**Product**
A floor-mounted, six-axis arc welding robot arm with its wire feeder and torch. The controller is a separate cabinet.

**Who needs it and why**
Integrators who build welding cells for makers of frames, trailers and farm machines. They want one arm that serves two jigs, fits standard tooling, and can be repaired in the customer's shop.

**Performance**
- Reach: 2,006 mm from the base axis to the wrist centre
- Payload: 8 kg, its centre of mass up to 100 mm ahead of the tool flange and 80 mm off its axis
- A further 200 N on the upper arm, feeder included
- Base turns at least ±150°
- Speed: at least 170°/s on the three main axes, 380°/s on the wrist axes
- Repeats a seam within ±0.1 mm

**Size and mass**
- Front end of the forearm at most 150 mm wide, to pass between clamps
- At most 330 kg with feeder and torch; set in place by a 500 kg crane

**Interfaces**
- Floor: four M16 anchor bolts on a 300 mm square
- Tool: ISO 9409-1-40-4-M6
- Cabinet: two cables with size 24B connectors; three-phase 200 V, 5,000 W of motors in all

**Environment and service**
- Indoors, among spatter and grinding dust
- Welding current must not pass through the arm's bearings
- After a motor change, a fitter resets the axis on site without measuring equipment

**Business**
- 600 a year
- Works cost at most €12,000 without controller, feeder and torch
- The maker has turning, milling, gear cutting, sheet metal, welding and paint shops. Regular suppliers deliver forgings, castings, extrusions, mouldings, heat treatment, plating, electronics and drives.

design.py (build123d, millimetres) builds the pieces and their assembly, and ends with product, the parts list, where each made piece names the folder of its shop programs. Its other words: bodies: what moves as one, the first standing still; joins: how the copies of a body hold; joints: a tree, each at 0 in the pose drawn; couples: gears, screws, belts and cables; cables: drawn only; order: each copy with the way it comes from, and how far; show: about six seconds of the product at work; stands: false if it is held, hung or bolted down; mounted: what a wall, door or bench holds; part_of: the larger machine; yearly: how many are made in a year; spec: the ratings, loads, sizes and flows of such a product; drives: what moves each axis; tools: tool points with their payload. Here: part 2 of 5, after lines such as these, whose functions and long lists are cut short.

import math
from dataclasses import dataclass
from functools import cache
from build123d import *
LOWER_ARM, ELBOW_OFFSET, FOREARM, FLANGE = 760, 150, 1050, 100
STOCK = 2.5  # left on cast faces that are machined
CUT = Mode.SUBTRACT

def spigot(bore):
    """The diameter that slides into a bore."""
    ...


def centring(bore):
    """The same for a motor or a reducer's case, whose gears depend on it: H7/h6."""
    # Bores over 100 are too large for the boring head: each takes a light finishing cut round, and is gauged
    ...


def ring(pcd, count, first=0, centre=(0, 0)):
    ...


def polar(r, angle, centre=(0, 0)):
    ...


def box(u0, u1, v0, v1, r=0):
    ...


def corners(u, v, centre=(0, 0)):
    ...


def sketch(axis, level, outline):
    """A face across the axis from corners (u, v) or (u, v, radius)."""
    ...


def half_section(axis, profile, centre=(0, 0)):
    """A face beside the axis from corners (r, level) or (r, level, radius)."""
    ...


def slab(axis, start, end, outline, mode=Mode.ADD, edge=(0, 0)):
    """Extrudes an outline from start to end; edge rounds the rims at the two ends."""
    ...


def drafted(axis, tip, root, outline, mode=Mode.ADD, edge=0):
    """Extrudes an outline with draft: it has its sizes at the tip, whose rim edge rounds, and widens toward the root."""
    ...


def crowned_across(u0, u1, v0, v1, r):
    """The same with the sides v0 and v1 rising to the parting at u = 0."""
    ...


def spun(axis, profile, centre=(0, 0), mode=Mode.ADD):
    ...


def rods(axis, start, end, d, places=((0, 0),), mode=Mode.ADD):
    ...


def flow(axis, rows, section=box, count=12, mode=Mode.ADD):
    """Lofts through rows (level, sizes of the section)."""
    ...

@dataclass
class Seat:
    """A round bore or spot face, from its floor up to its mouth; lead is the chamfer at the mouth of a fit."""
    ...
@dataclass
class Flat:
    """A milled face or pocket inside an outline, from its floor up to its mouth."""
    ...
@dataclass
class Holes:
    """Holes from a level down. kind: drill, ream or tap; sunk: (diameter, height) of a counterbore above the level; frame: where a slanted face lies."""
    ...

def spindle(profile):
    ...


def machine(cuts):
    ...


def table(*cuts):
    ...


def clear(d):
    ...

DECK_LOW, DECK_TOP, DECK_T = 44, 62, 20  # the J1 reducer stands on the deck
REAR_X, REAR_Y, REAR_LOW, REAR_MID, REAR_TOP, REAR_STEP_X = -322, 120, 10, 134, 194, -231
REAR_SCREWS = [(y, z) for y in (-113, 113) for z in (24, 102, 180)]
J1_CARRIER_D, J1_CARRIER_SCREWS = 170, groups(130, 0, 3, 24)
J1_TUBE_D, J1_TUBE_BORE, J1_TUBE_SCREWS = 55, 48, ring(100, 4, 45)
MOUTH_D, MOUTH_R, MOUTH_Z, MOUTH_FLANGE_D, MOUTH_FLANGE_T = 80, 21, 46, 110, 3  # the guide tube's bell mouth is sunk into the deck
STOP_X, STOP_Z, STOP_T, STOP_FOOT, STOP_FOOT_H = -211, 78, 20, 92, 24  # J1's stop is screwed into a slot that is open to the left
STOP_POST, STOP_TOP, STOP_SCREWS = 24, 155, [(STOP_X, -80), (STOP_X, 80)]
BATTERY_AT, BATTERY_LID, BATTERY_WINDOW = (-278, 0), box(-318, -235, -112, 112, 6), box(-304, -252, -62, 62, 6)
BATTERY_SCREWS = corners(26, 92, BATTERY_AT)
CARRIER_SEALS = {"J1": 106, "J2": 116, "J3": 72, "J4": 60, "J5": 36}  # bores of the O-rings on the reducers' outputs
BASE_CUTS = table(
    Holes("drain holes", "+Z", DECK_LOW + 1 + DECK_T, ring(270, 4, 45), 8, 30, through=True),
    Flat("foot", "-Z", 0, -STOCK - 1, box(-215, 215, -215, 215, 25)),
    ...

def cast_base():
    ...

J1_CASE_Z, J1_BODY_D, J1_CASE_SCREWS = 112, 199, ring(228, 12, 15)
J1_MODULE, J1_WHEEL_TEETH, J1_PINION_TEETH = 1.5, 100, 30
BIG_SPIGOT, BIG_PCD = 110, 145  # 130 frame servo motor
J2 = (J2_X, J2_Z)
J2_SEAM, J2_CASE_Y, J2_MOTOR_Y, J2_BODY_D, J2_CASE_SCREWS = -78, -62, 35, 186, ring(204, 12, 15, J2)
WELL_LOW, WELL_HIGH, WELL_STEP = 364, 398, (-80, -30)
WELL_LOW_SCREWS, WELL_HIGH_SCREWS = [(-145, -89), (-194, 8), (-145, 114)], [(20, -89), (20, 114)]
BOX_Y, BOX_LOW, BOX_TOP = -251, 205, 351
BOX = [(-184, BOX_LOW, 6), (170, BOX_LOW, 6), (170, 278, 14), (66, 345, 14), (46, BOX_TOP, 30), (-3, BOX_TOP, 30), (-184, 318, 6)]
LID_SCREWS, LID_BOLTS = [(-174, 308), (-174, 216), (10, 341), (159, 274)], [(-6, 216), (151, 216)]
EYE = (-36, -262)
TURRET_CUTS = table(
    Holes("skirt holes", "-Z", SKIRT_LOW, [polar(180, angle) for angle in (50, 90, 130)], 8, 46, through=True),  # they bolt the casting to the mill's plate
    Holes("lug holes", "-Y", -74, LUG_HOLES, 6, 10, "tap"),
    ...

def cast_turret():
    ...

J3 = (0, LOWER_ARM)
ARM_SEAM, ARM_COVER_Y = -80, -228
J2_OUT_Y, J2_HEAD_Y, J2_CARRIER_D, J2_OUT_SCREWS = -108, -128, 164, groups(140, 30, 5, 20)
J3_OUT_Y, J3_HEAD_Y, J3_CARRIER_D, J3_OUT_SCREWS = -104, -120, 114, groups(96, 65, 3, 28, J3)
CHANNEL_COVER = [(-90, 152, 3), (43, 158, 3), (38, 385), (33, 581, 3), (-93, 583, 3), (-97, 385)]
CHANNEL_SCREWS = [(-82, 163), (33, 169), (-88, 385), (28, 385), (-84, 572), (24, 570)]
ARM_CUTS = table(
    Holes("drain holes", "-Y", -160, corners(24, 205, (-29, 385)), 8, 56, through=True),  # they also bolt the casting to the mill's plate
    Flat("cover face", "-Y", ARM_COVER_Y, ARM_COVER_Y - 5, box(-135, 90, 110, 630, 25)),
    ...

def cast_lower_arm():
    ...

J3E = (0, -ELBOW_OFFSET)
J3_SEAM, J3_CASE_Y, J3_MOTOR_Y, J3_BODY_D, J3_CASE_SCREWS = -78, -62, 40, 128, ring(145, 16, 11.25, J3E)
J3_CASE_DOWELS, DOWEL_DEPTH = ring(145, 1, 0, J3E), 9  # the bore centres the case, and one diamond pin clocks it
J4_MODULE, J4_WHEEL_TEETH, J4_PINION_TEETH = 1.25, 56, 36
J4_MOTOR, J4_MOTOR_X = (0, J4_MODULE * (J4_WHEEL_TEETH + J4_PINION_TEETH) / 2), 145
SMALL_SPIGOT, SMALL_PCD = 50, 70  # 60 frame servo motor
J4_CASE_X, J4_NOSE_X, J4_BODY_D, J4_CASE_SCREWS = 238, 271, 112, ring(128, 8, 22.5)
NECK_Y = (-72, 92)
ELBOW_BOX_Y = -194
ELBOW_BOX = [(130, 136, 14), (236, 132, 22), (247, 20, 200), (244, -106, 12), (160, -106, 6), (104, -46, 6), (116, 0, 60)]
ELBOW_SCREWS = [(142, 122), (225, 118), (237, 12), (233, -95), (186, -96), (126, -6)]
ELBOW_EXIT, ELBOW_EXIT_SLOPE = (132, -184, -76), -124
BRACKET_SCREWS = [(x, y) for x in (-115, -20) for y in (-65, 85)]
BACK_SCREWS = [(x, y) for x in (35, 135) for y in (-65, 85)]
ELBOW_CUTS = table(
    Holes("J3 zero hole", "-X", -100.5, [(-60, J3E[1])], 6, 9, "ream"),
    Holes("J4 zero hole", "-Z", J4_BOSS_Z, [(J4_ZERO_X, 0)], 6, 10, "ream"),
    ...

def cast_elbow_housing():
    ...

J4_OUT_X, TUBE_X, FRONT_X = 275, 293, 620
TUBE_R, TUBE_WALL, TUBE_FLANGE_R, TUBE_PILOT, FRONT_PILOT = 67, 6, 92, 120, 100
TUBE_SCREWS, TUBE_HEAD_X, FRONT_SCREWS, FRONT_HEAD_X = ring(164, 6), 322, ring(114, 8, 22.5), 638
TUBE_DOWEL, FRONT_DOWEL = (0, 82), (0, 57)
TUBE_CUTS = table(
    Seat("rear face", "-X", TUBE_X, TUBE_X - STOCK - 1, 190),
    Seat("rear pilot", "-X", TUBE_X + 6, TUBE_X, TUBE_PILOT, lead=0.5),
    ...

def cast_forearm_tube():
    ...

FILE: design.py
SIDE_Y, FORK_Y, FORK_X, POCKET_Y, PLATE_Y = 57, 47, 905, 53, 49
J5 = (FOREARM, 0)
BELT_PITCH, PULLEY_TEETH, J5_BELT, J6_BELT = 3, 30, 501, 645
J5_MOTOR, J6_MOTOR = ((FOREARM - (length - BELT_PITCH * PULLEY_TEETH) / 2, 0) for length in (J5_BELT, J6_BELT))
J5_PLATE_SCREWS, J6_PLATE_SCREWS = corners(40, 25, J5_MOTOR), corners(31, 25, J6_MOTOR)
J5_BODY_D, J5_CASE_SCREWS, J5_POCKET_R, STUB_PILOT, STUB_SCREWS = 70, ring(76, 16, 11.25, J5), 41.5, 40, ring(56, 8, 0, J5)  # each span of a belt runs between two heads
# Each wrist motor ends in a window of the far wall, where its plugs are reached with the side cover off
J5_WINDOW, J6_WINDOW = box(J5_MOTOR[0] - 26, FORK_X - 10, -30, 30, 8), box(731, J6_MOTOR[0] + 19, -26, 26, 8)
FRONT_ROOM_Y, FRONT_CLIP = 41, (716, -6)  # the wrist's leads are clipped on a spacer, whose screw is reached under the right cover
RIM_Z, NOSE_X = 41, FOREARM + 43.5  # the screw at the nose passes close by the reducer's flange, and has its thread in the pocket's floor
SIDE_SCREWS = [(x, z) for x in (714, 822, 973) for z in (-RIM_Z, RIM_Z)] + [(NOSE_X, 0)]
# x, half width, half height, corner radius
FRONT_BODY = [(655, 44, 44, 42), (678, 50, 48, 38), (694, 57, 50, 16), (708, 59.5, 51, 6), (780, 59.5, 52, 7), (900, 59.5, 51.5, 6), (FOREARM, 59.5, 49.5, 3)]
FRONT_BELLY = [(690, 30, 42, 24), (725, 44, 55, 26), (765, 48, 60, 24), (850, 48, 58, 22), (925, 44, 48, 20)]
SCALLOP = [(50.5, -5.5, 6), (75, -14), (75, 14), (50.5, 5.5, 6)]
BELT_POCKET = [(727, -34, 10), (1000, -34), (1014, -J5_POCKET_R, 10), *((FOREARM + J5_POCKET_R, side * J5_POCKET_R, J5_POCKET_R) for side in (-1, 1)), (1014, J5_POCKET_R, 10), (1000, 34), (727, 34, 10)]
FRONT_CUTS = table(
    Flat("right side", "-Y", -SIDE_Y, -SIDE_Y - 4, box(680, 1125, -75, 75, 25)),
    Holes("right nose thread", "-Y", -POCKET_Y, SIDE_SCREWS[6:], 4, 9, "tap", True, sunk=(5.5, SIDE_Y - POCKET_Y)),
    Flat("right pocket", "-Y", -POCKET_Y, -SIDE_Y, BELT_POCKET),
    Flat("J5 plate seat", "-Y", -PLATE_Y, -POCKET_Y, box(J5_MOTOR[0] - 50, J5_MOTOR[0] + 50, -34, 34, 7)),
    Seat("J5 bore", "-Y", -FORK_Y + 4, -POCKET_Y, J5_BODY_D, J5, 0.5),
    Holes("J5 case threads", "-Y", -POCKET_Y, J5_CASE_SCREWS, 3, 9, "tap", True),
    Holes("J5 plate threads", "-Y", -PLATE_Y, J5_PLATE_SCREWS, 4, 9, "tap", True),
    Holes("right cover threads", "-Y", -SIDE_Y, SIDE_SCREWS[:4], 4, 10.5, "tap"),
    Holes("right fork threads", "-Y", -SIDE_Y, SIDE_SCREWS[4:6], 4, 13, "tap", True),
    Holes("clip window", "-Y", -SIDE_Y, [FRONT_CLIP], 14, SIDE_Y - FRONT_ROOM_Y + 1, through=True),
    Flat("left side", "+Y", SIDE_Y, SIDE_Y + 4, box(680, 1125, -75, 75, 25)),
    Holes("left nose thread", "+Y", POCKET_Y, SIDE_SCREWS[6:], 4, 9, "tap", True, sunk=(5.5, SIDE_Y - POCKET_Y)),
    Flat("left pocket", "+Y", POCKET_Y, SIDE_Y, BELT_POCKET),
    Flat("J6 plate seat", "+Y", PLATE_Y, POCKET_Y, box(J6_MOTOR[0] - 41, J6_MOTOR[0] + 41, -34, 34, 7)),
    Seat("stub bore", "+Y", FORK_Y - 4, POCKET_Y, STUB_PILOT, J5, 0.5),
    Holes("stub threads", "+Y", POCKET_Y, STUB_SCREWS, 3, 9, "tap", True),
    Holes("J6 plate threads", "+Y", PLATE_Y, J6_PLATE_SCREWS, 4, 9, "tap", True),
    Holes("left cover threads", "+Y", SIDE_Y, SIDE_SCREWS[:4], 4, 10.5, "tap"),
    Holes("left fork threads", "+Y", SIDE_Y, SIDE_SCREWS[4:6], 4, 13, "tap", True),
    Holes("clip thread", "+Y", SIDE_Y, [FRONT_CLIP], 6, SIDE_Y - FRONT_ROOM_Y + 1, "tap", True),
    Flat("fork", "+Z", -62, 62, box(FORK_X, 1130, -FORK_Y, FORK_Y, 20)),
    Seat("spigot end", "-X", FRONT_X - 5, FRONT_X - 6 - STOCK, 112),
    Seat("flange face", "-X", FRONT_X, FRONT_X - 5, 146, inner=spigot(FRONT_PILOT)),
    Holes("flange holes", "-X", FRONT_X, FRONT_SCREWS, clear(6), FRONT_HEAD_X - FRONT_X + 1, through=True),
    Holes("dowel", "-X", FRONT_X, [FRONT_DOWEL], 6, DOWEL_DEPTH, "ream"),
    Holes("J5 zero hole", "+Z", 49.5, [(FOREARM, -50)], 4, 5, "ream"),
)


def front_section(y, z, r):
    return crowned_across(-y, y, -z, z, r)


@cache
def shell_front_housing():
    """Parted in the middle plane."""
    with BuildPart() as front:
        flow("X", FRONT_BODY, front_section, 26)
        revolve(sketch("X", FOREARM, [(-FRONT_BODY[-1][1], 0), (FRONT_BODY[-1][1], 0), *front_section(*FRONT_BODY[-1][1:])[3:0:-1]]), Axis((FOREARM, 0, 0), (0, 1, 0)), 180)
        flow("X", FRONT_BELLY, front_section, 8)
        fillet(front.edges(Select.NEW), 10)
        spun("X", [(0, FRONT_X - 5 - STOCK), (FRONT_PILOT / 2 + STOCK, FRONT_X - 5 - STOCK), (FRONT_PILOT / 2 + STOCK, FRONT_X - STOCK), (TUBE_R, FRONT_X - STOCK), (TUBE_R, 640, 20), (52, 676, 30), (51, 702), (0, 702)])
        for side, bore in ((-1, J5_BODY_D), (1, STUB_PILOT)):
            drafted("Y", side * (POCKET_Y + STOCK), side * 70, box(731, 1000, -31, 31, 8), CUT)
            spun("Y", [(0, side * 40), (bore / 2 - STOCK - 0.6, side * 40), (bore / 2 - STOCK, side * 62), (0, side * 62)], J5, CUT)
    return front.part


@cache
def cast_front_housing():
    with BuildPart() as front:
        add(shell_front_housing())
        for y, z in FRONT_SCREWS:  # scallops for the screw heads
            add(Rot(math.degrees(math.atan2(z, y)), 0, 0) * Solid.extrude(sketch("X", FRONT_HEAD_X, SCALLOP), (42, 0, 0)), mode=CUT)
        # Rooms
        rods("X", 600, 740, 76, mode=CUT)
        slab("X", 706, FORK_X - 9, box(-FRONT_ROOM_Y, FRONT_ROOM_Y, -43, 43, 12), CUT, (4, 4))
        slab("Y", 30, 70, J5_WINDOW, CUT)
        slab("Y", -70, -30, J6_WINDOW, CUT)
        slab("Y", -70, -30, box(J5_MOTOR[0] - 33, J5_MOTOR[0] + 33, -32, 32, 4), CUT)
        slab("Y", 30, 70, box(J6_MOTOR[0] - 24, J6_MOTOR[0] + 24, -24, 24, 4), CUT)
        slab("Z", -70, 70, box(FORK_X + STOCK, 1130, -FORK_Y + STOCK, FORK_Y - STOCK, 20), CUT)
    return front.part


# ---- Wrist body: origin at the wrist centre, the flange toward -z
WRIST_R, WRIST_Y, WRIST_NECK_R, J6_CASE_Z = 46, 45, 44, -77
J5_OUT_Y, J5_HEAD_Y, J5_OUT_D, J5_OUT_SCREWS = -24, -18, 56, ring(26, 8, 22.5)
J5_DOWELS, J5_DOWEL_DEPTH = ring(47, 3, 90), 5.5  # diamond pins outside the O-ring, free along the radius; they carry all that the motor can give
J6_BODY_D, J6_CASE_SCREWS = 58, ring(76, 6, 30)
J6_ZERO = 20  # degrees from the tool's pin to the zero holes, which pass between it and a tool thread
WRIST_BEARING_Y, WRIST_SEAL = 33.5, (STUB_PILOT, 47, 4)  # shaft, outside and width of the lip seal
STUB_ROOM_D, STUB_ROOM_Y = STUB_PILOT + 2, WRIST_Y - WRIST_SEAL[2] - 1  # the wrist turns clear of the bearing stub's shoulder
WRIST_CUTS = table(
    Seat("right face", "-Y", -WRIST_Y, -WRIST_Y - STOCK - 1, 104),
    Seat("J5 case room", "-Y", J5_OUT_Y - 3, -WRIST_Y, J5_BODY_D + 2),
    Seat("J5 output seat", "-Y", J5_OUT_Y, J5_OUT_Y - 3, J5_OUT_D, lead=0.5),
    Holes("J5 holes", "-Y", J5_OUT_Y, J5_OUT_SCREWS, clear(4), 8, through=True),
    Holes("J5 dowels", "-Y", J5_OUT_Y, J5_DOWELS, 5, 7.5, "ream"),
    Seat("left face", "+Y", WRIST_Y, WRIST_Y + STOCK + 1, 104),
    Seat("seal seat", "+Y", WRIST_Y - WRIST_SEAL[2], WRIST_Y, WRIST_SEAL[1], lead=0.5),
    Seat("stub room", "+Y", STUB_ROOM_Y, WRIST_Y - WRIST_SEAL[2], STUB_ROOM_D),
    Seat("bearing seat", "+Y", WRIST_BEARING_Y - 0.3, STUB_ROOM_Y, 37, lead=0.5),  # the 6805 floats; the reducer's bearing locates the wrist
    Seat("gear room", "+Y", J5_HEAD_Y, WRIST_BEARING_Y - 0.3, 34),
    Seat("neck face", "-Z", J6_CASE_Z, J6_CASE_Z - STOCK - 1, 100),
    Seat("J6 case bore", "-Z", -43, J6_CASE_Z, J6_BODY_D, lead=0.5),
    Holes("J6 case threads", "-Z", J6_CASE_Z, J6_CASE_SCREWS, 4, 11, "tap"),
    Holes("J5 zero hole", "+X", WRIST_R + 0.3, [(-30, 0)], 4, 6, "ream"),
    Holes("J6 zero hole", "+X", WRIST_NECK_R, [(0, -54)], 4, 6, "ream", frame=Rot(0, 0, -J6_ZERO)),  # the flange's frame looks the other way
    Holes("grease inlet", "+Z", WRIST_R + 0.6, [(0, 12)], 10, 12, "tap", True, pitch=1),
    Holes("grease outlet", "-X", -WRIST_R - 0.6, [(12, 0)], 10, 12, "tap", True, pitch=1),
)


@cache
def shell_wrist_body():
    """Parted in the plane of its two axes."""
    with BuildPart() as wrist:
        spun("Y", [(0, -WRIST_Y - STOCK), (WRIST_R - 1, -WRIST_Y - STOCK), (WRIST_R + 1, 0, 300), (WRIST_R - 1, WRIST_Y + STOCK), (0, WRIST_Y + STOCK)])
        rods("Z", J6_CASE_Z - STOCK, 0, 2 * WRIST_NECK_R)
        fillet(wrist.edges(Select.NEW), 8)
    return wrist.part


@cache
def cast_wrist_body():
    with BuildPart() as wrist:
        add(shell_wrist_body())
        rods("Y", -60, J5_OUT_Y - 3 - STOCK, J5_BODY_D + 2 - 2 * STOCK, mode=CUT)
        spun("Y", [(0, J5_HEAD_Y + STOCK), (36, J5_HEAD_Y + STOCK, 6), (36, WRIST_BEARING_Y - 3, 6), (17 - STOCK, WRIST_BEARING_Y - 3), (17 - STOCK, 60), (0, 60)], mode=CUT)
        rods("Y", J5_HEAD_Y, J5_OUT_Y + 12, 11, J5_DOWELS)
        rods("Z", -90, -43 - STOCK, J6_BODY_D - 2 * STOCK, mode=CUT)
        rods("Z", -50, -20, 32, mode=CUT)
    return wrist.part


def machined(casting, cuts):
    with BuildPart() as piece:
        add(casting)
        machine(cuts)
    return piece.part


def make_base():
    return machined(cast_base(), BASE_CUTS)


def make_turret():
    return machined(cast_turret(), TURRET_CUTS)


def make_lower_arm():
    return machined(cast_lower_arm(), ARM_CUTS)


def make_elbow_housing():
    return machined(cast_elbow_housing(), ELBOW_CUTS)


def make_forearm_tube():
    return machined(cast_forearm_tube(), TUBE_CUTS)


def make_front_housing():
    return machined(cast_front_housing(), FRONT_CUTS)


def make_wrist_body():
    return machined(cast_wrist_body(), WRIST_CUTS)


def hexagon(across_flats):
    return ring(across_flats / math.cos(math.pi / 6), 6)


def tapped(way, level, places, d, depth, pitch=None):
    """Plain tapped holes of a bought unit."""
    return Holes("threads", way, level, places, d, depth, "tap", pitch=pitch)


# ---- Covers
SHEET = 2
PLATE_T, PLUGS, SOCKET_HOLES, SOCKET_FLANGE = 4, [(-52, 82), (52, 82)], (16, 65), 4.5
PLUG_SCREWS = [p for plug in PLUGS for p in corners(*SOCKET_HOLES, plug)]
BOARD, BOARD_T, STANDOFF = (110, 40), 1.6, 10
BOARD_HOLES = corners(51, 16)
CELLS = [(10, 9.5), (10, -9.5)]  # plus ends of the two AA holders
HOLDER_HOLES = [(x - u, y + v) for x, y in CELLS for u, v in ((2.75, -6), (49.23, 6))]
BOARD_POSTS = [(BATTERY_AT[0] + v, BATTERY_AT[1] + u) for u, v in BOARD_HOLES]
PLATE_OUTLINE = box(-REAR_Y, REAR_Y, REAR_LOW, REAR_TOP, 6)
PLUG_WINDOWS = [box(y - 17.5, y + 17.5, z - 55, z + 55, 3) for y, z in PLUGS]
PLATE_CUTS = table(Holes("plug threads", "-X", REAR_X - PLATE_T, PLUG_SCREWS, 4, PLATE_T, "tap", True))
STANDOFF_HOLES = Holes("standoff holes", "+Z", REAR_TOP + SHEET, BOARD_POSTS, 4.2, SHEET, through=True)


def make_connector_plate():
    with BuildPart() as plate:
        slab("X", REAR_X - PLATE_T, REAR_X, PLATE_OUTLINE)
        for window in PLUG_WINDOWS:
            slab("X", REAR_X - PLATE_T, REAR_X, window, CUT)
        rods("X", REAR_X - PLATE_T, REAR_X, clear(5), REAR_SCREWS, CUT)
        machine(PLATE_CUTS)
    return plate.part


def make_battery_lid():
    """The board hangs under it and lifts out with it, on a slack lead."""
    with BuildPart() as lid:
        slab("Z", REAR_TOP, REAR_TOP + SHEET, BATTERY_LID)
        rods("Z", REAR_TOP, REAR_TOP + SHEET, clear(5), BATTERY_SCREWS, CUT)
        add(STANDOFF_HOLES.tools(), mode=CUT)
    return lid.part


def make_battery_board():
    with BuildPart() as board:
        slab("Z", 0, BOARD_T, box(-BOARD[0] / 2, BOARD[0] / 2, -BOARD[1] / 2, BOARD[1] / 2))
        rods("Z", 0, BOARD_T, 3.2, BOARD_HOLES, CUT)
        rods("Z", 0, BOARD_T, 2.64, HOLDER_HOLES, CUT)
    return board.part


HOOD_R = 3
HOOD_BENDS = (WELL_STEP[0] - 4, WELL_STEP[1] - 4)
HOOD_OUTLINE = [(44, -96, 3), (44, 121, 3), (-159, 121, 14), (-202, 72, 14), (-202, -72, 14), (-176, -96, 14)]
HOOD_ANGLE = math.degrees(math.atan2(WELL_HIGH - WELL_LOW, HOOD_BENDS[1] - HOOD_BENDS[0]))


def make_motor_cover():
    (a, b), shift = HOOD_BENDS, SHEET * math.tan(math.radians(HOOD_ANGLE / 2))
    with BuildPart() as cover:
        slab("Y", -130, 130, [(-210, WELL_LOW), (a, WELL_LOW, HOOD_R + SHEET), (b, WELL_HIGH, HOOD_R), (60, WELL_HIGH),
                              (60, WELL_HIGH + SHEET), (b - shift, WELL_HIGH + SHEET, HOOD_R + SHEET), (a - shift, WELL_LOW + SHEET, HOOD_R), (-210, WELL_LOW + SHEET)])
        slab("Z", 350, 410, HOOD_OUTLINE, Mode.INTERSECT)
        rods("Z", 350, 410, clear(5), WELL_LOW_SCREWS + WELL_HIGH_SCREWS, CUT)
    return cover.part


LID = [*BOX[:5], (EYE[0] + 24, BOX_TOP, 2), (EYE[0] + 24, 302, 10), (EYE[0] - 24, 302, 10), (EYE[0] - 24, 340.5, 2), BOX[-1]]


def make_box_lid():
    with BuildPart() as lid:
        slab("Y", BOX_Y - SHEET, BOX_Y, LID)
        rods("Y", BOX_Y - SHEET, BOX_Y, clear(5), LID_SCREWS, CUT)
        rods("Y", BOX_Y - SHEET, BOX_Y, clear(8), LID_BOLTS, CUT)
    return lid.part


def make_channel_cover():
    with BuildPart() as cover:
        slab("Y", ARM_COVER_Y - SHEET, ARM_COVER_Y, CHANNEL_COVER)
        rods("Y", ARM_COVER_Y - SHEET, ARM_COVER_Y, clear(5), CHANNEL_SCREWS, CUT)
    return cover.part


BACK_START, BACK_CORNER, BACK_BEND, BACK_R, BACK_LIP = 12, 164, 83, 12, 59


def make_back_cover():
    with BuildPart() as cover:
        lip, inside = polar(BACK_LIP, BACK_BEND, (BACK_CORNER, 0)), (BACK_CORNER - SHEET * math.tan(math.radians(BACK_BEND / 2)), SHEET)
        slab("Y", *NECK_Y, [(BACK_START, 0), (BACK_CORNER, 0, BACK_R + SHEET), lip, polar(SHEET, BACK_BEND + 90, lip), (*inside, BACK_R), (BACK_START, SHEET)])
        rods("Z", 0, SHEET, clear(5), BACK_SCREWS, CUT)
    return cover.part


COVER_DRAFT, ELBOW_RIM_Y = 3, -200
ELBOW_PANEL = [(148, 114, 12), (221, 110, 12), (229, 15, 100), (226, -86, 10), (166, -86, 6), (122, -42, 6), (135, 0, 40)]
ELBOW_HOLLOW = [(158, 105, 10), (213, 102, 10), (221, 15, 100), (218, -79, 8), (170, -79, 6), (133, -40, 6), (143, 0, 40)]
ELBOW_COVER_CUTS = table(
    Flat("joint face", "+Y", ELBOW_BOX_Y, ELBOW_BOX_Y + STOCK + 1, box(80, 275, -132, 162, 25)),
    Holes("screw holes", "+Y", ELBOW_BOX_Y, ELBOW_SCREWS, clear(5), 8, through=True),
)


ELBOW_SWELLING = Pos(*ELBOW_EXIT) * Rot(0, ELBOW_EXIT_SLOPE + 180, 0)  # over the sleeve and its clip


@cache
def shell_elbow_cover():
    face = ELBOW_BOX_Y + STOCK
    with BuildPart() as cover:
        add(ELBOW_SWELLING * spindle([(0, -10), (36, -10), (34.5, 44, 60), (19, 115), (0, 115)]))
        extrude(sketch("Y", face, ELBOW_BOX), 40, (0, -1, 0), taper=COVER_DRAFT, mode=Mode.INTERSECT)
        extrude(sketch("Y", face, ELBOW_BOX), face - ELBOW_RIM_Y, (0, -1, 0), taper=COVER_DRAFT)
        extrude(sketch("Y", ELBOW_RIM_Y, ELBOW_PANEL), 7, (0, -1, 0), taper=35)
    return cover.part


@cache
def cast_elbow_cover():
    with BuildPart() as cover:
        add(shell_elbow_cover())
        extrude(sketch("Y", ELBOW_BOX_Y + STOCK, ELBOW_HOLLOW), 10, (0, -1, 0), taper=20, mode=CUT)
        add(ELBOW_SWELLING * spindle([(0, -20), (31.5, -20), (30.5, 43), (17, 93), (0, 93)]), mode=CUT)
    return cover.part


def make_elbow_cover():
    return machined(cast_elbow_cover(), ELBOW_COVER_CUTS)


WRIST_WIDTH, COVER_RIM_Y, SEAT_R, SEAT_RUN = 134, 60, 4.25, 14
# The screws' seats run out through the cover's edge, so that no lip of cast skin stands beside them
SCREW_SEATS = [box(x - SEAT_R, x + SEAT_R, *sorted((z - math.copysign(SEAT_R, z), z + math.copysign(SEAT_RUN, z))), SEAT_R) for x, z in SIDE_SCREWS[:6]]
SCREW_SEATS += [box(NOSE_X - SEAT_R, NOSE_X + SEAT_RUN, -SEAT_R, SEAT_R, SEAT_R)]
SIDE_COVER_CUTS = table(
    Flat("joint face", "+Y", -SIDE_Y, -SIDE_Y + STOCK + 1, box(675, 1125, -72, 72, 21)),
    Holes("head rooms", "+Y", -SIDE_Y, J5_CASE_SCREWS, 7, 2),  # over the reducer's screws, as the next over the stub's
    Seat("screw room", "+Y", -59, -SIDE_Y, 64, J5),
    Flat("belt room", "+Y", -65, -SIDE_Y, box(745, FOREARM + 21, -21, 21, 20)),
    *(Flat(f"screw seat {k + 1}", "-Y", -COVER_RIM_Y, -WRIST_WIDTH / 2, seat) for k, seat in enumerate(SCREW_SEATS)),
    Holes("screw holes", "-Y", -COVER_RIM_Y, SIDE_SCREWS, clear(4), 4, through=True),
)


def side_outline(inset):
    x0, x1, z = 703 + inset, FOREARM + 49 - inset, 49 - inset
    return [(x0, -z, 10), (x1, -z, z), (x1, z, z), (x0, z, 10)]


@cache
def cast_side_cover():
    with BuildPart() as cover:
        loft([sketch("Y", y, side_outline(inset)) for y, inset in ((-SIDE_Y + STOCK, 0), (-COVER_RIM_Y - 1, 0.4), (-WRIST_WIDTH / 2, 17))], ruled=True)
    return cover.part


def make_side_cover():
    return machined(cast_side_cover(), SIDE_COVER_CUTS)

BRACKET_T, BRACKET_R, BRACKET_END, BRACKET_LIP, BRACKET_BEND = 4, 4, -330, 44, 90
BRACKET = [(-2, -72, 4), (-2, 92, 4), (-170, 92, 20), (-262, 22, 20), (BRACKET_END, 22), (BRACKET_END, -68), (-262, -68, 20), (-168, -116, 8), (-100, -116, 8), (-60, -72, 10)]
FEEDER_SCREWS = corners(28, 24, (-66, -8))
BUSH_D, BUSH_COLLAR, BUSH_T, WIDE_WASHER = 9, 22, 3, (6.4, 18, 1.6)  # the feeder's screws bear through wide washers on insulating bushes
CONDUIT_THREADS = Holes("conduit threads", "+Z", BRACKET_T, [(x, y) for x in (-290, -252, -214) for y in (-52, 6)], 6, BRACKET_T, "tap", True)  # for the clamps of the wire conduit


def make_feeder_bracket():
    outer = BRACKET_R + BRACKET_T
    with BuildPart() as bracket:
        slab("Z", 0, BRACKET_T, BRACKET)
        slab("Y", -68, 22, [(BRACKET_END, 0), (BRACKET_END, BRACKET_T), (BRACKET_END - outer, BRACKET_T, outer), (BRACKET_END - outer, -BRACKET_LIP), (BRACKET_END - BRACKET_R, -BRACKET_LIP), (BRACKET_END - BRACKET_R, 0, BRACKET_R)])
        rods("Z", 0, BRACKET_T, clear(6), BRACKET_SCREWS, CUT)
        add(CONDUIT_THREADS.tools(), mode=CUT)
        rods("Z", 0, BRACKET_T, BUSH_D + 0.4, FEEDER_SCREWS, CUT)
    return bracket.part


# ---- J1's stop: a post on a foot, cut from one plate
STOP = [(-STOP_FOOT, STOP_Z, 1), (STOP_FOOT, STOP_Z, 1), (STOP_FOOT, STOP_Z + STOP_FOOT_H, 2), (STOP_POST / 2, STOP_Z + STOP_FOOT_H, 6), (STOP_POST / 2, STOP_TOP, 2)]
STOP += [(-y, z, r) for y, z, r in STOP[:1:-1]]
STOP_HOLES = Holes("screw holes", "+Z", STOP_Z + STOP_FOOT_H, STOP_SCREWS, clear(10), STOP_FOOT_H, through=True)


def make_j1_stop():
    with BuildPart() as stop:
        slab("X", STOP_X - STOP_T / 2, STOP_X + STOP_T / 2, STOP)
        add(STOP_HOLES.tools(), mode=CUT)
    return stop.part


# ---- Parallel keys, DIN 6885 A
@dataclass(frozen=True)
class Key:
    width: float
    length: float
    seat: float  # depth in the shaft
    way: float  # depth in the hub

    def outline(self, z):
        return box(-self.width / 2, self.width / 2, z, z + self.length, self.width / 2)

    def keyseat(self, d, z, name="keyseat"):
        return Flat(name, "+X", d / 2 - self.seat, d / 2 + 1, self.outline(z))

    def keyway(self, d):
        return box(0, d / 2 + self.way, -self.width / 2, self.width / 2)

    def place(self, frame, d, z):
        return frame * Pos(d / 2 - self.seat, 0, z)

    def top(self, d):
        return d / 2 - self.seat + self.width


BIG_KEY, J4_KEY, SMALL_KEY = Key(6, 28, 3.5, 2.8), Key(5, 20, 3, 2.3), Key(2, 8, 1.2, 1)


def make_key(size):
    with BuildPart() as key:
        slab("X", 0, size.width, size.outline(0))
    return key.part


# The wrist's belts, measured from the forearm's middle plane: each pulley stands on a shoulder, and a screw in the shaft's end holds its cap
SHAFT_D, SHOULDER_D, PULLEY_Y, SHAFT_END_Y, END_THREAD = 8, 10, 52.5, 61.5, 8.5


# ---- Servo motors, bought: flange face on z = 0, shaft toward +z, plugs toward +y. Each holds a brake and an absolute encoder; those whose shafts run in grease have an oil seal
@dataclass(frozen=True)
class Servo:
    name: str
    frame: float
    spigot: float
    pcd: float
    body: float
    cap: float
    shaft: float
    reach: float
    grams: float
    key: Key
    key_z: float
    end: tuple = None  # diameter and depth of the thread in the shaft's end
    shoulder: tuple = None  # diameter of the shaft behind its shoulder, and where that lies
    thread: int = 0  # of the flange's holes, if they are tapped; such a motor carries a pulley

    @property
    def big(self):
        return self.frame > 100

    @property
    def flange(self):
        return 12 if self.big else 8

    @property
    def pilot(self):
        return 6 if self.big else 3

    def holes(self):
        return ring(self.pcd, 4, 45)

    def end_thread(self):
        return tapped("+Z", self.reach, [(0, 0)], *self.end)

    def plugs(self):
        """Mouths of the power and the encoder plug."""
        if self.big:
            return Vector(0, self.frame / 2 + 16, 26 - self.body), Vector(0, 0.36 * self.frame + 14, -self.body - self.cap / 2)
        return tuple(Vector(0, self.frame / 2 - 1, -self.body - self.cap * k) for k in (0.27, 0.75))


BELT_SHAFT = dict(shaft=SHAFT_D, reach=SHAFT_END_Y - PLATE_Y, key=SMALL_KEY, key_z=PULLEY_Y - PLATE_Y + 0.5, end=(3, END_THREAD), shoulder=(SHOULDER_D, PULLEY_Y - PLATE_Y))
SERVOS = {
    "J1": Servo("AC servo motor 200 V 1.3 kW at 1500 rpm, 4500 at most, 130 frame, 24 V brake, absolute encoder, with oil seal", 130, BIG_SPIGOT, BIG_PCD, 122, 44, 22, 50, 8200, BIG_KEY, 20, (8, 20), (28, 18)),
    "J2": Servo("AC servo motor 200 V 2 kW at 2000 rpm, 5000 at most, 130 frame, 24 V brake, absolute encoder, with oil seal", 130, BIG_SPIGOT, BIG_PCD, 162, 28, 22, 50, 10200, BIG_KEY, 20, (8, 20)),
    "J3": Servo("AC servo motor 200 V 1 kW at 2000 rpm, 4500 at most, 130 frame, 24 V brake, absolute encoder, with oil seal", 130, BIG_SPIGOT, BIG_PCD, 96, 34, 22, 50, 6500, BIG_KEY, 20, (8, 20)),
    "J4": Servo("AC servo motor 200 V 400 W at 3000 rpm, 6000 at most, 60 frame, 24 V brake, absolute encoder, with oil seal", 60, SMALL_SPIGOT, SMALL_PCD, 94, 28, 14, 30, 1700, J4_KEY, 8),
    "J5": Servo("AC servo motor 200 V 200 W at 3000 rpm, 6000 at most, 60 frame, 24 V brake, absolute encoder", 60, SMALL_SPIGOT, SMALL_PCD, 72, 28, grams=1300, thread=4, **BELT_SHAFT),
    "J6": Servo("AC servo motor 200 V 100 W at 3000 rpm, 6000 at most, 40 frame, 24 V brake, absolute encoder", 40, 30, 46, 78, 28, grams=700, thread=3, **BELT_SHAFT),
}


def rotor_profile(m, play):
    """Shaft, magnet drum, brake disc and encoder disc."""
    d, front = m.shoulder or (m.shaft, m.pilot)
    s, drum, end = d / 2 + play / 10, 0.27 * m.frame + play, -m.body - m.cap
    return [(s, front + 10 * play), (s, -m.flange - 4 + play), (drum, -m.flange - 4 + play), (drum, -0.68 * m.body - play), (s, -0.68 * m.body - play), (s, -0.84 * m.body + play),
            (1.2 * drum, -0.84 * m.body + play), (1.2 * drum, -0.88 * m.body - play), (s, -0.88 * m.body - play), (s, end + 9 + play), (0.6 * drum, end + 9 + play), (0.6 * drum, end + 7 - play), (0, end + 7 - play)]


def make_motor(axis):
    m = SERVOS[axis]
    h, notch, cap = m.frame / 2, m.pcd * 0.354 - (9 if m.big else 4.5), 0.36 * m.frame
    quarter = [(h, notch - 3, 2), (notch, notch, 4 if m.big else 2), (notch - 3, h, 2)]
    with BuildPart() as motor:
        slab("Z", -m.flange, 0, box(-h, h, -h, h, 0.07 * m.frame))
        slab("Z", -m.body, -m.flange, [(*polar(math.hypot(u, v), math.degrees(math.atan2(v, u)) + 90 * k), r) for k in range(4) for u, v, r in quarter], edge=(1.5, 0))
        slab("Z", -m.body - m.cap, -m.body, [(*p, 0.05 * m.frame) for p in ring(2 * cap / math.cos(math.pi / 8), 8, 22.5)], edge=(0.03 * m.frame, 0))
        spun("Z", [(0, 0), (centring(m.spigot) / 2, 0), (centring(m.spigot) / 2, m.pilot - 0.3), (m.spigot / 2 - 0.3, m.pilot), (0, m.pilot)])
        for plug, d in zip(m.plugs(), (30, 22) if m.big else (11, 9)):
            rods("Y", cap - 2, plug.Y, d, [(0, plug.Z)])
        spun("Z", [(0, 10), *rotor_profile(m, 0.5)], mode=CUT)
        rods("Z", -m.flange, 0, m.thread or clear(8 if m.big else 4), m.holes(), CUT)
    return motor.part


def make_rotor(axis):
    m = SERVOS[axis]
    r = m.shaft / 2
    with BuildPart() as rotor:
        spun("Z", [(0, m.reach), (r - 0.3, m.reach), (r, m.reach - 0.3), *([(r, m.shoulder[1])] if m.shoulder else []), *rotor_profile(m, 0)])
        add(m.key.keyseat(m.shaft, m.key_z).tools() + (m.end_thread().tools() if m.end else []), mode=CUT)
    return rotor.part


# ---- Reducers, bought, drawn without teeth: the seat of the case's flange on z = 0, the output toward +z
@dataclass
class Reducer:
    name: str
    body: float  # diameter of the case
    flange: tuple  # diameter, from z, to z
    case: tuple  # from z, to z
    output: tuple  # diameter, from z, to z
    bore: float  # in the output, for the input
    case_holes: list
    case_screw: int
    threads: Holes
    grams: tuple  # case, output, input
    groove: float = 0  # bore of the O-ring in the flange's seat
    case_dowels: Holes = None
    output_dowels: Holes = None


def about(places, centre, mirror=1):
    return [(u - centre[0], mirror * (v - centre[1])) for u, v in places]


J1_FLANGE, J2_FLANGE, J3_FLANGE, J4_FLANGE, J5_FLANGE, J6_FLANGE = 20, 20, 18, 12, 2.5, 11
J1_OUT, J2_OUT, J3_OUT, J4_OUT, J5_OUT, J6_OUT = J1_CASE_Z - DECK_TOP, J2_CASE_Y - J2_OUT_Y, J3_CASE_Y - J3_OUT_Y, J4_OUT_X - J4_CASE_X, POCKET_Y + J5_OUT_Y, 13
J4_OUT_D, J4_OUT_SCREWS, J6_OUT_D, J6_OUT_SCREWS = 104, ring(86, 8), 50, ring(40, 4, 90)[:3]
REDUCERS = {
    "J1": Reducer("hollow cycloidal reducer, size 120C, 36.75:1, with main bearings for 3920 N m of tilt, and seal", J1_BODY_D, (250, 0, J1_FLANGE), (-18, 42), (J1_CARRIER_D, -18, J1_OUT), 80,
                  J1_CASE_SCREWS, 10, tapped("+Z", J1_OUT, about(J1_CARRIER_SCREWS, (0, 0), -1), 12, 20), (7500, 11000, 1000), 204),
    "J2": Reducer("cycloidal reducer, size 125N, 145.61:1, with main bearings and seal", J2_BODY_D, (222, 0, J2_FLANGE), (-32, 40), (J2_CARRIER_D, -32, J2_OUT), 40,
                  about(J2_CASE_SCREWS, J2), 10, tapped("+Z", J2_OUT, J2_OUT_SCREWS, 12, 23), (4900, 8400, 600), 188),
    "J3": Reducer("cycloidal reducer, size 42N, 126:1, with main bearings and seal", J3_BODY_D, (159, 0, J3_FLANGE), (-25, 36), (J3_CARRIER_D, -25, J3_OUT), 40,
                  about(J3_CASE_SCREWS, J3E), 6, tapped("+Z", J3_OUT, about(J3_OUT_SCREWS, J3), 10, 22), (2300, 3500, 500), 131,
                  case_dowels=Holes("dowels", "-Z", 0, about(J3_CASE_DOWELS, J3E), 6, DOWEL_DEPTH, "ream")),
    "J4": Reducer("hollow strain wave reducer, size 32, 50:1, with crossed roller bearing and seal", J4_BODY_D, (142, 0, J4_FLANGE), (-38, 28), (J4_OUT_D, -30, J4_OUT), 60,
                  J4_CASE_SCREWS, 6, tapped("+Z", J4_OUT, J4_OUT_SCREWS, 6, 12), (1200, 1300, 600), 116),
    "J5": Reducer("flat strain wave reducer, size 20, 80:1, with crossed roller bearing, sealed", J5_BODY_D, (82, -J5_FLANGE, 0), (-J5_FLANGE, 25), (J5_OUT_D, 4, J5_OUT), 42,
                  about(J5_CASE_SCREWS, J5), 3, tapped("+Z", J5_OUT, J5_OUT_SCREWS, 4, 7.5), (330, 300, 90),
                  output_dowels=Holes("dowels", "+Z", J5_OUT, about(J5_DOWELS, (0, 0), -1), 5, J5_DOWEL_DEPTH, "ream")),
    "J6": Reducer("strain wave reducer, size 17, 50:1, with crossed roller bearing and seal", J6_BODY_D, (92, 0, J6_FLANGE), (-33, J6_FLANGE), (J6_OUT_D, -28, J6_OUT), 34,
                  J6_CASE_SCREWS, 4, tapped("+Z", J6_OUT, J6_OUT_SCREWS, 5, 7.5), (480, 330, 90), 61),
}
RATIO = {"J1": 36.75, "J2": 145.61, "J3": 126, "J4": 50, "J5": 80, "J6": 50}
BEARS = {"J1": (1176, 2940), "J2": (1225, 3060), "J3": (412, 1030), "J4": (76, 216), "J5": (24, 51), "J6": (16, 34)}  # N m, rated and when speeding up
PLAY = 0.05
J1_WHEEL_Z, J1_WHEEL_SCREWS = 138, ring(69, 6)
J1_SLEEVE_THREADS = tapped("-Z", J1_CASE_Z - J1_WHEEL_Z, J1_WHEEL_SCREWS, 5, 10)
J4_SHAFT_D, J4_WHEEL_X, J4_WHEEL_KEY_Z = 45, 166, 2
BEVEL_BACK, BEVEL_KEY_Z = 22, 13  # from the wrist centre to the back of a mitre gear's hub, and to its key
DRAW_GRIP = 52.5  # the input gears of J2 and J3 have no bearing: a bolt draws each onto the end of its motor's shaft


def input_gear(motor, tip):
    """Outline of such a gear, from where the motor's flange and the gear's tip lie."""
    end = motor + SERVOS["J2"].reach
    return [(11, end - 33), (18, end - 33), (18, end + 15), (20, end + 15), (20, tip), (7, tip), (7, end + DRAW_GRIP), (clear(8) / 2, end + DRAW_GRIP), (clear(8) / 2, end), (11, end)]


J5_END, J5_SHOULDER = POCKET_Y - SHAFT_END_Y, POCKET_Y - PULLEY_Y
J5_INPUT_THREAD = tapped("-Z", J5_END, [(0, 0)], 3, END_THREAD)
# Outline of each input: the centre sleeve, the input shafts with their sun gears, the wave generators
INPUTS = {
    "J1": [(29, -26), (spigot(80) / 2, -26), (spigot(80) / 2, 0), (42, 0), (42, 6), (spigot(80) / 2, 6), (spigot(80) / 2, 14), (29, 14)],
    "J2": input_gear(J2_CASE_Y - J2_MOTOR_Y, 14),
    "J3": input_gear(J3_CASE_Y - J3_MOTOR_Y, 12),
    "J4": [(17, -72), (22.5, -72), (22.5, -48), (25, -48), (25, -28), (30, -28), (30, -22), (36, -22), (36, -8), (30, -8), (30, 24), (17, 24)],
    "J5": [(0, J5_END), (4, J5_END), (4, J5_SHOULDER), (5, J5_SHOULDER), (5, 6), (21, 6), (21, 8), (24, 8), (24, 14), (21, 14), (21, 16), (0, 16)],
    "J6": [(0, -65), (4, -65), (4, -55), (6, -55), (6, -26), (17, -26), (17, -24), (20, -24), (20, -16), (17, -16), (17, -14), (0, -14)],
}


def output_outline(g, play):
    """The output with the inner race of its main bearing."""
    (d, low, high), rib = g.output, 0.02 * g.body
    r, top = spigot(d) / 2 + play, g.case[1] - 0.04 * g.body
    return [(0, low - play), (r, low - play), (r, top - 3 * rib - play), (r + rib, top - 3 * rib - play), (r + rib, top + play), (r, top + play), (r, high - 0.5), (r - 0.5, high), (0, high)]


def input_room(axis):
    """The room in which the input turns."""
    outline = [p for p in INPUTS[axis] if p[0] >= INPUTS[axis][1][0]]
    face = half_section("Z", [(0, outline[0][1]), *outline, (0, outline[-1][1])])
    return Face(face.outer_wire().offset_2d(PLAY, Kind.INTERSECTION)) & half_section("Z", box(0, 200, -200, 200))


def make_reducer_case(axis):
    g = REDUCERS[axis]
    r = (spigot if axis == "J1" else centring)(g.body) / 2  # J1's input has bearings of its own
    with BuildPart() as case:
        spun("Z", [(0, g.case[0]), (r - 0.5, g.case[0]), (r, g.case[0] + 0.5), (r, g.case[1] - 0.5), (r - 0.5, g.case[1]), (0, g.case[1])])
        rods("Z", *g.flange[1:], g.flange[0])
        spun("Z", output_outline(g, PLAY), mode=CUT)
        revolve(input_room(axis), Axis.Z, mode=CUT)
        rods("Z", *g.flange[1:], clear(g.case_screw), g.case_holes, CUT)
        if g.case_dowels:
            add(g.case_dowels.tools(), mode=CUT)
        if axis == "J5":  # room for the pulley
            spun("Z", [(0, -3), (17, -3), (17, -1.5), (7.5, -1.5), (7.5, 1), (0, 1)], mode=CUT)
        if g.groove:
            spun("Z", box(g.groove / 2 - 0.2, g.groove / 2 + 1.9, 0, 1.15), mode=CUT)
    return case.part


def make_reducer_output(axis):
    g = REDUCERS[axis]
    with BuildPart() as output:
        spun("Z", output_outline(g, 0))
        revolve(input_room(axis), Axis.Z, mode=CUT)
        if axis in ("J1", "J4"):
            rods("Z", -50, 60, 58 if axis == "J1" else 34, mode=CUT)
        if axis == "J5":
            spun("Z", box(CARRIER_SEALS["J5"] / 2 - 0.2, CARRIER_SEALS["J5"] / 2 + 1.9, J5_OUT - 1.15, J5_OUT), mode=CUT)
        if axis == "J6":
            rods("Z", J6_OUT - 3, J6_OUT, 20, mode=CUT)
        add(g.threads.tools() + (g.output_dowels.tools() if g.output_dowels else []), mode=CUT)
    return output.part


def make_reducer_input(axis):
    r, end = INPUTS[axis][1]
    with BuildPart() as shaft:
        spun("Z", INPUTS[axis])
        if axis == "J1":
            add(J1_SLEEVE_THREADS.tools(), mode=CUT)
        elif axis == "J4":
            add(J4_KEY.keyseat(2 * r, end + J4_WHEEL_KEY_Z).tools(), mode=CUT)
        elif axis == "J5":
            add(SMALL_KEY.keyseat(2 * r, end + 0.5).tools() + J5_INPUT_THREAD.tools(), mode=CUT)
        elif axis == "J6":
            add(SMALL_KEY.keyseat(2 * r, J6_CASE_Z + BEVEL_KEY_Z).tools(), mode=CUT)
        else:
            slab("Z", end, INPUTS[axis][-1][1], BIG_KEY.keyway(SERVOS[axis].shaft), CUT)
    return shaft.part


# ---- Gears, pulleys and shafts. The spur gears' teeth are case hardened, and their bores ground after it
BACKLASH, GEAR_CASE, GEAR_HRC = 0.08, 0.3, 60
PINION_CAP_Z, PINION_CAP_T = SERVOS["J1"].reach + 0.5, 5  # a screw in the shaft's end and a cap draw the J1 pinion against the shaft's shoulder


def flank(module, teeth, r):
    """Half the angle that an involute tooth of 20 degrees spans at radius r."""
    pitch_r, a = module * teeth / 2, math.radians(20)
    b = math.acos(min(1, pitch_r * math.cos(a) / r))
    return math.degrees((math.pi * module / 2 - BACKLASH) / (2 * pitch_r) + math.tan(a) - a - math.tan(b) + b)


def spur(module, teeth, level):
    """The face of a spur gear, a tooth on +x."""
    root, foot, pitch_r, tip = (module * (teeth / 2 + k) for k in (-1.25, -0.9, 0, 1))
    edges = []
    for k in range(teeth):
        at = lambda r, side, more=0: Vector(*polar(r, 360 * k / teeth + side * (flank(module, teeth, max(r, foot)) + more)), level)
        wide, step = math.degrees(0.27 * module / root), 360 / teeth - 2 * flank(module, teeth, foot)
        edges += [Edge.make_line(at(root, -1, wide), at(foot, -1)), Edge.make_three_point_arc(at(foot, -1), at(pitch_r, -1), at(tip, -1)), Edge.make_line(at(tip, -1), at(tip, 1)),
                  Edge.make_three_point_arc(at(tip, 1), at(pitch_r, 1), at(foot, 1)), Edge.make_line(at(foot, 1), at(root, 1, wide)), Edge.make_line(at(root, 1, wide), at(root, 1, step - wide))]
    return Face(Wire(edges))


@dataclass
class Gear:
    module: float
    teeth: int
    face: tuple  # from z, to z
    outside: list  # corners (r, z) of the blank, from low to high
    inside: list
    cuts: dict
    keyway: list = None


def tip_r(module, teeth):
    return module * (teeth / 2 + 1)


R1, P1, R4, P4 = tip_r(J1_MODULE, J1_WHEEL_TEETH), tip_r(J1_MODULE, J1_PINION_TEETH), tip_r(J4_MODULE, J4_WHEEL_TEETH), tip_r(J4_MODULE, J4_PINION_TEETH)
GEARS = {
    "J1 wheel": Gear(J1_MODULE, J1_WHEEL_TEETH, (-2, 14), [(R1, -2), (R1, 14)], [(40.5, -2), (40, -1.5), (40, 0), (29, 0), (29, 14)],
                     table(Holes("screw holes", "+Z", 14, J1_WHEEL_SCREWS, clear(5), 14, through=True))),
    "J1 pinion": Gear(J1_MODULE, J1_PINION_TEETH, (37, 54), [(18.5, 18), (19, 18.5), (19, 37), (P1, 37), (P1, 54)], [(11.5, 18), (11.01, 18.5), (11.01, PINION_CAP_Z), (15, PINION_CAP_Z), (15, 54)],
                      {}, BIG_KEY.keyway(SERVOS["J1"].shaft)),
    "J4 wheel": Gear(J4_MODULE, J4_WHEEL_TEETH, (0, 12), [(R4, 0), (R4, 12), (31, 12), (31, 23.5), (30.5, 24)], [(22.51, 0), (22.51, 23.5), (23, 24)],
                     table(Holes("set screw", "+X", 31, [(0, 18)], 6, 10, "tap", True)), J4_KEY.keyway(J4_SHAFT_D)),
    "J4 pinion": Gear(J4_MODULE, J4_PINION_TEETH, (20, 34), [(12.5, 7), (13, 7.5), (13, 20), (P4, 20), (P4, 34)], [(7.5, 7), (7.01, 7.5), (7.01, 34)],
                      table(Holes("set screw", "+X", 13, [(0, 14)], 4, 7, "tap", True)), J4_KEY.keyway(SERVOS["J4"].shaft)),
}


def make_gear(name):
    g = GEARS[name]
    with BuildPart() as gear:
        spun("Z", g.outside + g.inside[::-1])
        add(Solid.make_cylinder(200, g.face[1] - g.face[0], Plane.XY.offset(g.face[0])) - Solid.extrude(spur(g.module, g.teeth, g.face[0]), (0, 0, g.face[1] - g.face[0])), mode=CUT)
        if g.keyway:
            slab("Z", 0, 60, g.keyway, CUT)
        machine(g.cuts)
    return gear.part


BEVEL_MODULE, BEVEL_TEETH = 1.25, 20
BEVEL_THREAD = Holes("set screw", "+X", 9, [(0, 17.5)], 4, 6, "tap", True)


def make_mitre_gear():
    """Apex at the origin, hub toward +z, a tooth a quarter pitch off +x."""
    r, c = BEVEL_MODULE * BEVEL_TEETH / 2, math.sqrt(0.5)
    heights = [k * BEVEL_MODULE for k in (-1.25, -0.6, 0, 0.5, 1)]
    tooth = [(h, -1) for h in heights] + [(h, 1) for h in heights[::-1]]
    rays = [polar((r + h * c) / (r - h * c), 360 * (k + 0.25) / BEVEL_TEETH + side * flank(BEVEL_MODULE, BEVEL_TEETH / c, r / c + h) / c) for k in range(BEVEL_TEETH) for h, side in tooth]
    with BuildPart() as gear:
        loft([sketch("Z", z, [(u * z, v * z) for u, v in rays]) for z in (7, 15)], ruled=True)
        spun("Z", [(0, 10), (7.6, 10), (10.4, 7.2), (15, 10), (10.5, 14.5), (0, 14.5)], mode=Mode.INTERSECT)
        rods("Z", 14, BEVEL_BACK, 18)
        rods("Z", 5, BEVEL_BACK, SHAFT_D, mode=CUT)
        slab("Z", 5, BEVEL_BACK, SMALL_KEY.keyway(SHAFT_D), CUT)
        add(BEVEL_THREAD.tools(), mode=CUT)
    return gear.part


PULLEY_R, PULLEY_FLANGE_R = 13.95, 16
GROOVE_DEPTH, GROOVE_R, GROOVE_FLANK, TOOTH_R = 1.28, 0.91, 15, 0.3  # HTD 3M: the groove's depth, root radius and flank angle, and the tooth's tip radius
PULLEY_HUB, PULLEY_LANE, FLARE, BELT_W = 2.6, (3.8, 10.8), 0.4, 6  # the belt runs in a lane of 7 between the pulley's flange and its cap, both flared
BELT_Z = [(sum(PULLEY_LANE) + side * BELT_W) / 2 for side in (-1, 1)]
PULLEY_OUTSIDE = [(7, 0), (7, PULLEY_HUB), (PULLEY_FLANGE_R, PULLEY_HUB), (PULLEY_FLANGE_R, PULLEY_LANE[0] - FLARE), (PULLEY_R, PULLEY_LANE[0]), (PULLEY_R, PULLEY_LANE[1])]
PULLEY_INSIDE = [(SHAFT_D / 2 + 0.01, 0), (SHAFT_D / 2 + 0.01, PULLEY_LANE[1])]
CAP_T, SINK_R = 1.2, 3.36


def pulley_teeth():
    """The toothed outline, a tooth on +x; the flanks of a groove are drawn to the point where they would meet."""
    apex, slope = PULLEY_R - GROOVE_DEPTH + GROOVE_R - GROOVE_R / math.sin(math.radians(GROOVE_FLANK)), math.radians(GROOVE_FLANK)
    half, pitch = math.degrees(slope - math.asin(apex * math.sin(slope) / PULLEY_R)), 360 / PULLEY_TEETH
    return [(*polar(r, (k + 0.5) * pitch + side * half), bend) for k in range(PULLEY_TEETH) for r, side, bend in ((PULLEY_R, -1, TOOTH_R), (apex, 0, GROOVE_R), (PULLEY_R, 1, TOOTH_R))]


def make_pulley():
    with BuildPart() as pulley:
        spun("Z", PULLEY_OUTSIDE + PULLEY_INSIDE[::-1])
        with BuildPart(mode=CUT):
            rods("Z", *PULLEY_LANE, 2 * PULLEY_FLANGE_R)
            slab("Z", *PULLEY_LANE, pulley_teeth(), CUT)
        slab("Z", 0, PULLEY_LANE[1], SMALL_KEY.keyway(SHAFT_D), CUT)
    return pulley.part


def make_belt(length):
    """Round the wrist's pulley at the origin and the motor's on -x; the teeth show on the free spans."""
    span = (length - BELT_PITCH * PULLEY_TEETH) / 2
    with BuildPart() as belt:
        for r, mode in ((PULLEY_R + 1.25, Mode.ADD), (PULLEY_R + 0.02, CUT)):
            slab("Z", *BELT_Z, box(-span - r, r, -r, r, r), mode)
        rods("Z", *BELT_Z, 1.8, [(-x, side * (PULLEY_R - 0.2)) for x in range(9, int(span) - 8, BELT_PITCH) for side in (-1, 1)])
    return belt.part


MOTOR_PLATE_T, SLOT = 3, 3  # the slots let the belt be tensioned
MOTOR_PLATES = {"J5": (box(-47, 47, -32, 32, 5), about(J5_PLATE_SCREWS, J5_MOTOR)), "J6": (box(-38, 38, -32, 32, 5), about(J6_PLATE_SCREWS, J6_MOTOR))}


def slots(axis):
    w = clear(4) / 2
    return [box(u - w - SLOT / 2, u + w + SLOT / 2, v - w, v + w, w) for u, v in MOTOR_PLATES[axis][1]]


def make_motor_plate(axis):
    m = SERVOS[axis]
    with BuildPart() as plate:
        slab("Z", 0, MOTOR_PLATE_T, MOTOR_PLATES[axis][0])
        rods("Z", 0, MOTOR_PLATE_T, m.spigot + 0.3, mode=CUT)
        rods("Z", 0, MOTOR_PLATE_T, clear(m.thread), m.holes(), CUT)
        for slot in slots(axis):
            slab("Z", 0, MOTOR_PLATE_T, slot, CUT)
    return plate.part


@dataclass
class Turned:
    """A turned piece about z: corners (r, z) or (r, z, radius) of its outside and of its bore, both from low to high."""
    outside: list
    inside: list = None
    cuts: dict = None
    keyway: list = None


def make_turned(name):
    t = TURNED[name]
    inside = t.inside or [(0, t.outside[0][1]), (0, t.outside[-1][1])]
    with BuildPart() as piece:
        spun("Z", t.outside + inside[::-1])
        if t.keyway:
            slab("Z", inside[0][1], inside[-1][1], t.keyway, CUT)
        machine(t.cuts or {})
    return piece.part


def spanner_flats(across, floor, mouth):
    return [Flat(f"flat {k + 1}", "+Z", floor, mouth, box(*sorted((side * across / 2, side * (across / 2 + 10))), -12, 12, 4.5)) for k, side in enumerate((-1, 1))]


STUB_TOP, STUB_NOSE, STUB_BEARING_Y, SHAFT_SEAL = POCKET_Y + 2.5, BEVEL_BACK + 1, 43, (SHOULDER_D, 16, 4)
GUIDE_D, GUIDE_SCREWS = 32, ring(48, 3, 90)
TOOL_SCREWS, TOOL_PIN, TOOL_RECESS, TOOL_RIM = ring(40, 4, 45), (20, 0), 25, 50  # ISO 9409-1-40-4-M6
# The seats of the flange's own screws run out through its rim, so that no skin stays there
TOOL_SEATS = [box(min(x, 1.6 * x) - 4.75, max(x, 1.6 * x) + 4.75, min(y, 1.6 * y) - 4.75, max(y, 1.6 * y) + 4.75, 4.75) for x, y in J6_OUT_SCREWS]
TOOL_T = FLANGE + J6_CASE_Z - J6_OUT
TORCH_X, TORCH_Z, NECK_D, FERRULE_D, HOLDER_H = 150, -270, 16, 20, 40
NECK_KEY, NECK_KEY_PLAY = box(0, FERRULE_D / 2 + 2, -2, 2), 0.08
HOLDER_SCREWS, HOLDER_DOWELS, PIN_DEPTH = ring(31, 3, 30), ring(31, 3, 90)[::2], 5.5
CLAMP_Z, CLAMP_TURNS = 9, (180, 225)
TURNED = {
    # Coated with PTFE inside, where the harness slides
    "J1 guide tube": Turned([(MOUTH_FLANGE_D / 2, MOUTH_Z - MOUTH_FLANGE_T), (MOUTH_FLANGE_D / 2, MOUTH_Z), (spigot(MOUTH_D) / 2, MOUTH_Z), (spigot(MOUTH_D) / 2, DECK_TOP - 3), (MOUTH_D / 2 - 1, DECK_TOP - 2),
                             (spigot(J1_TUBE_D) / 2, DECK_TOP - 2), (spigot(J1_TUBE_D) / 2, 196), (26.5, 198)],
                            [(J1_TUBE_BORE / 2 + MOUTH_R, MOUTH_Z - MOUTH_FLANGE_T), (J1_TUBE_BORE / 2, MOUTH_Z - MOUTH_FLANGE_T, MOUTH_R), (J1_TUBE_BORE / 2, 194), (J1_TUBE_BORE / 2 + 1.5, 198)],
                            table(Holes("screw holes", "-Z", MOUTH_Z - MOUTH_FLANGE_T, J1_TUBE_SCREWS, clear(5), MOUTH_FLANGE_T, through=True))),
    "J4 guide tube": Turned([(15.2, J4_MOTOR_X - 4), (GUIDE_D / 2 - 0.02, J4_MOTOR_X - 2), (GUIDE_D / 2 - 0.02, TUBE_X + 5), (29, TUBE_X + 5), (29, TUBE_X + 8)], [(13.5, J4_MOTOR_X - 4), (12.5, J4_MOTOR_X - 3), (12.5, TUBE_X + 7), (13.5, TUBE_X + 8)],
                            table(Holes("screw holes", "+Z", TUBE_X + 8, GUIDE_SCREWS, clear(4), 3, through=True))),
    "Roll flange": Turned([(TUBE_FLANGE_R - 1, J4_OUT_X - 3), (TUBE_FLANGE_R, J4_OUT_X - 2), (TUBE_FLANGE_R, TUBE_X - 0.5), (TUBE_FLANGE_R - 0.5, TUBE_X), (spigot(TUBE_PILOT) / 2, TUBE_X), (spigot(TUBE_PILOT) / 2, TUBE_X + 4.5), (TUBE_PILOT / 2 - 0.5, TUBE_X + 5)],
                          [(J4_OUT_D / 2 + 0.5, J4_OUT_X - 3), (J4_OUT_D / 2, J4_OUT_X - 2.5), (J4_OUT_D / 2, J4_OUT_X), (CARRIER_SEALS["J4"] / 2 + 2.1, J4_OUT_X), (CARRIER_SEALS["J4"] / 2 + 2.1, J4_OUT_X + 1.5),
                           (GUIDE_D / 2, J4_OUT_X + 1.5), (GUIDE_D / 2, TUBE_X + 3.5), (GUIDE_D / 2 + 2.7, TUBE_X + 3.5), (GUIDE_D / 2 + 2.7, TUBE_X + 5)],
                          table(Holes("output holes", "+Z", J4_OUT_X + 15, J4_OUT_SCREWS, clear(6), 15, through=True, sunk=(11, 8)),
                                Holes("tube threads", "+Z", TUBE_X, TUBE_SCREWS, 6, 21, "tap", True), Holes("guide threads", "+Z", TUBE_X + 5, GUIDE_SCREWS, 4, 9, "tap"),
                                Holes("dowel", "+Z", TUBE_X, [TUBE_DOWEL], 6, DOWEL_DEPTH, "ream"), Holes("J4 zero hole", "-Y", -TUBE_FLANGE_R, [(0, TUBE_X - 10)], 6, 9, "ream"))),
    "Bearing stub": Turned([(10.5, STUB_NOSE), (11, STUB_NOSE + 0.5), (11, WRIST_BEARING_Y - 1), (12, WRIST_BEARING_Y - 1), (12.5, WRIST_BEARING_Y - 0.5), (12.5, WRIST_BEARING_Y + 7), (14, WRIST_BEARING_Y + 7),
                            (14, WRIST_BEARING_Y + 7.5), (19.3, WRIST_BEARING_Y + 7.5), (spigot(STUB_PILOT) / 2, WRIST_BEARING_Y + 8.2), (spigot(STUB_PILOT) / 2, POCKET_Y), (32, POCKET_Y), (32, STUB_TOP)],
                           [(8.3, STUB_NOSE), (8, STUB_NOSE + 0.3), (8, STUB_NOSE + 5), (6.9, STUB_NOSE + 5), (6.9, STUB_BEARING_Y), (8, STUB_BEARING_Y), (8, STUB_TOP - 1.3), (8.3, STUB_TOP - 1), (17, STUB_TOP - 1), (17, STUB_TOP)],
                           table(Holes("screw holes", "+Z", STUB_TOP, about(STUB_SCREWS, J5), clear(3), STUB_TOP - POCKET_Y, through=True))),
    "Cross shaft": Turned([(3.7, 12), (4, 12.3), (4, STUB_NOSE + 5), (5, STUB_NOSE + 5), (5, STUB_BEARING_Y), (4, STUB_BEARING_Y), (4, SHAFT_END_Y - 0.3), (3.7, SHAFT_END_Y)], None,
                          table(SMALL_KEY.keyseat(SHAFT_D, BEVEL_KEY_Z, "gear's keyseat"), SMALL_KEY.keyseat(SHAFT_D, PULLEY_Y + 0.5, "pulley's keyseat"), Holes("end thread", "+Z", SHAFT_END_Y, [(0, 0)], 3, END_THREAD, "tap"))),
    "Gear spacer": Turned([(5.3, BEVEL_BACK), (5.3, STUB_NOSE)], [(4.05, BEVEL_BACK), (4.05, STUB_NOSE)]),
    # The shaft seal runs on it
    "Pulley spacer": Turned([(SHOULDER_D / 2, STUB_BEARING_Y + 5), (SHOULDER_D / 2, PULLEY_Y)], [(4.01, STUB_BEARING_Y + 5), (4.01, PULLEY_Y)]),
    "Pulley cap": Turned([(3.7, -1.5), (3.97, -1.2), (3.97, 0), (PULLEY_R, 0), (PULLEY_FLANGE_R, FLARE), (PULLEY_FLANGE_R, CAP_T)], [(clear(3) / 2, -1.5), (clear(3) / 2, CAP_T - SINK_R + clear(3) / 2), (SINK_R, CAP_T)]),
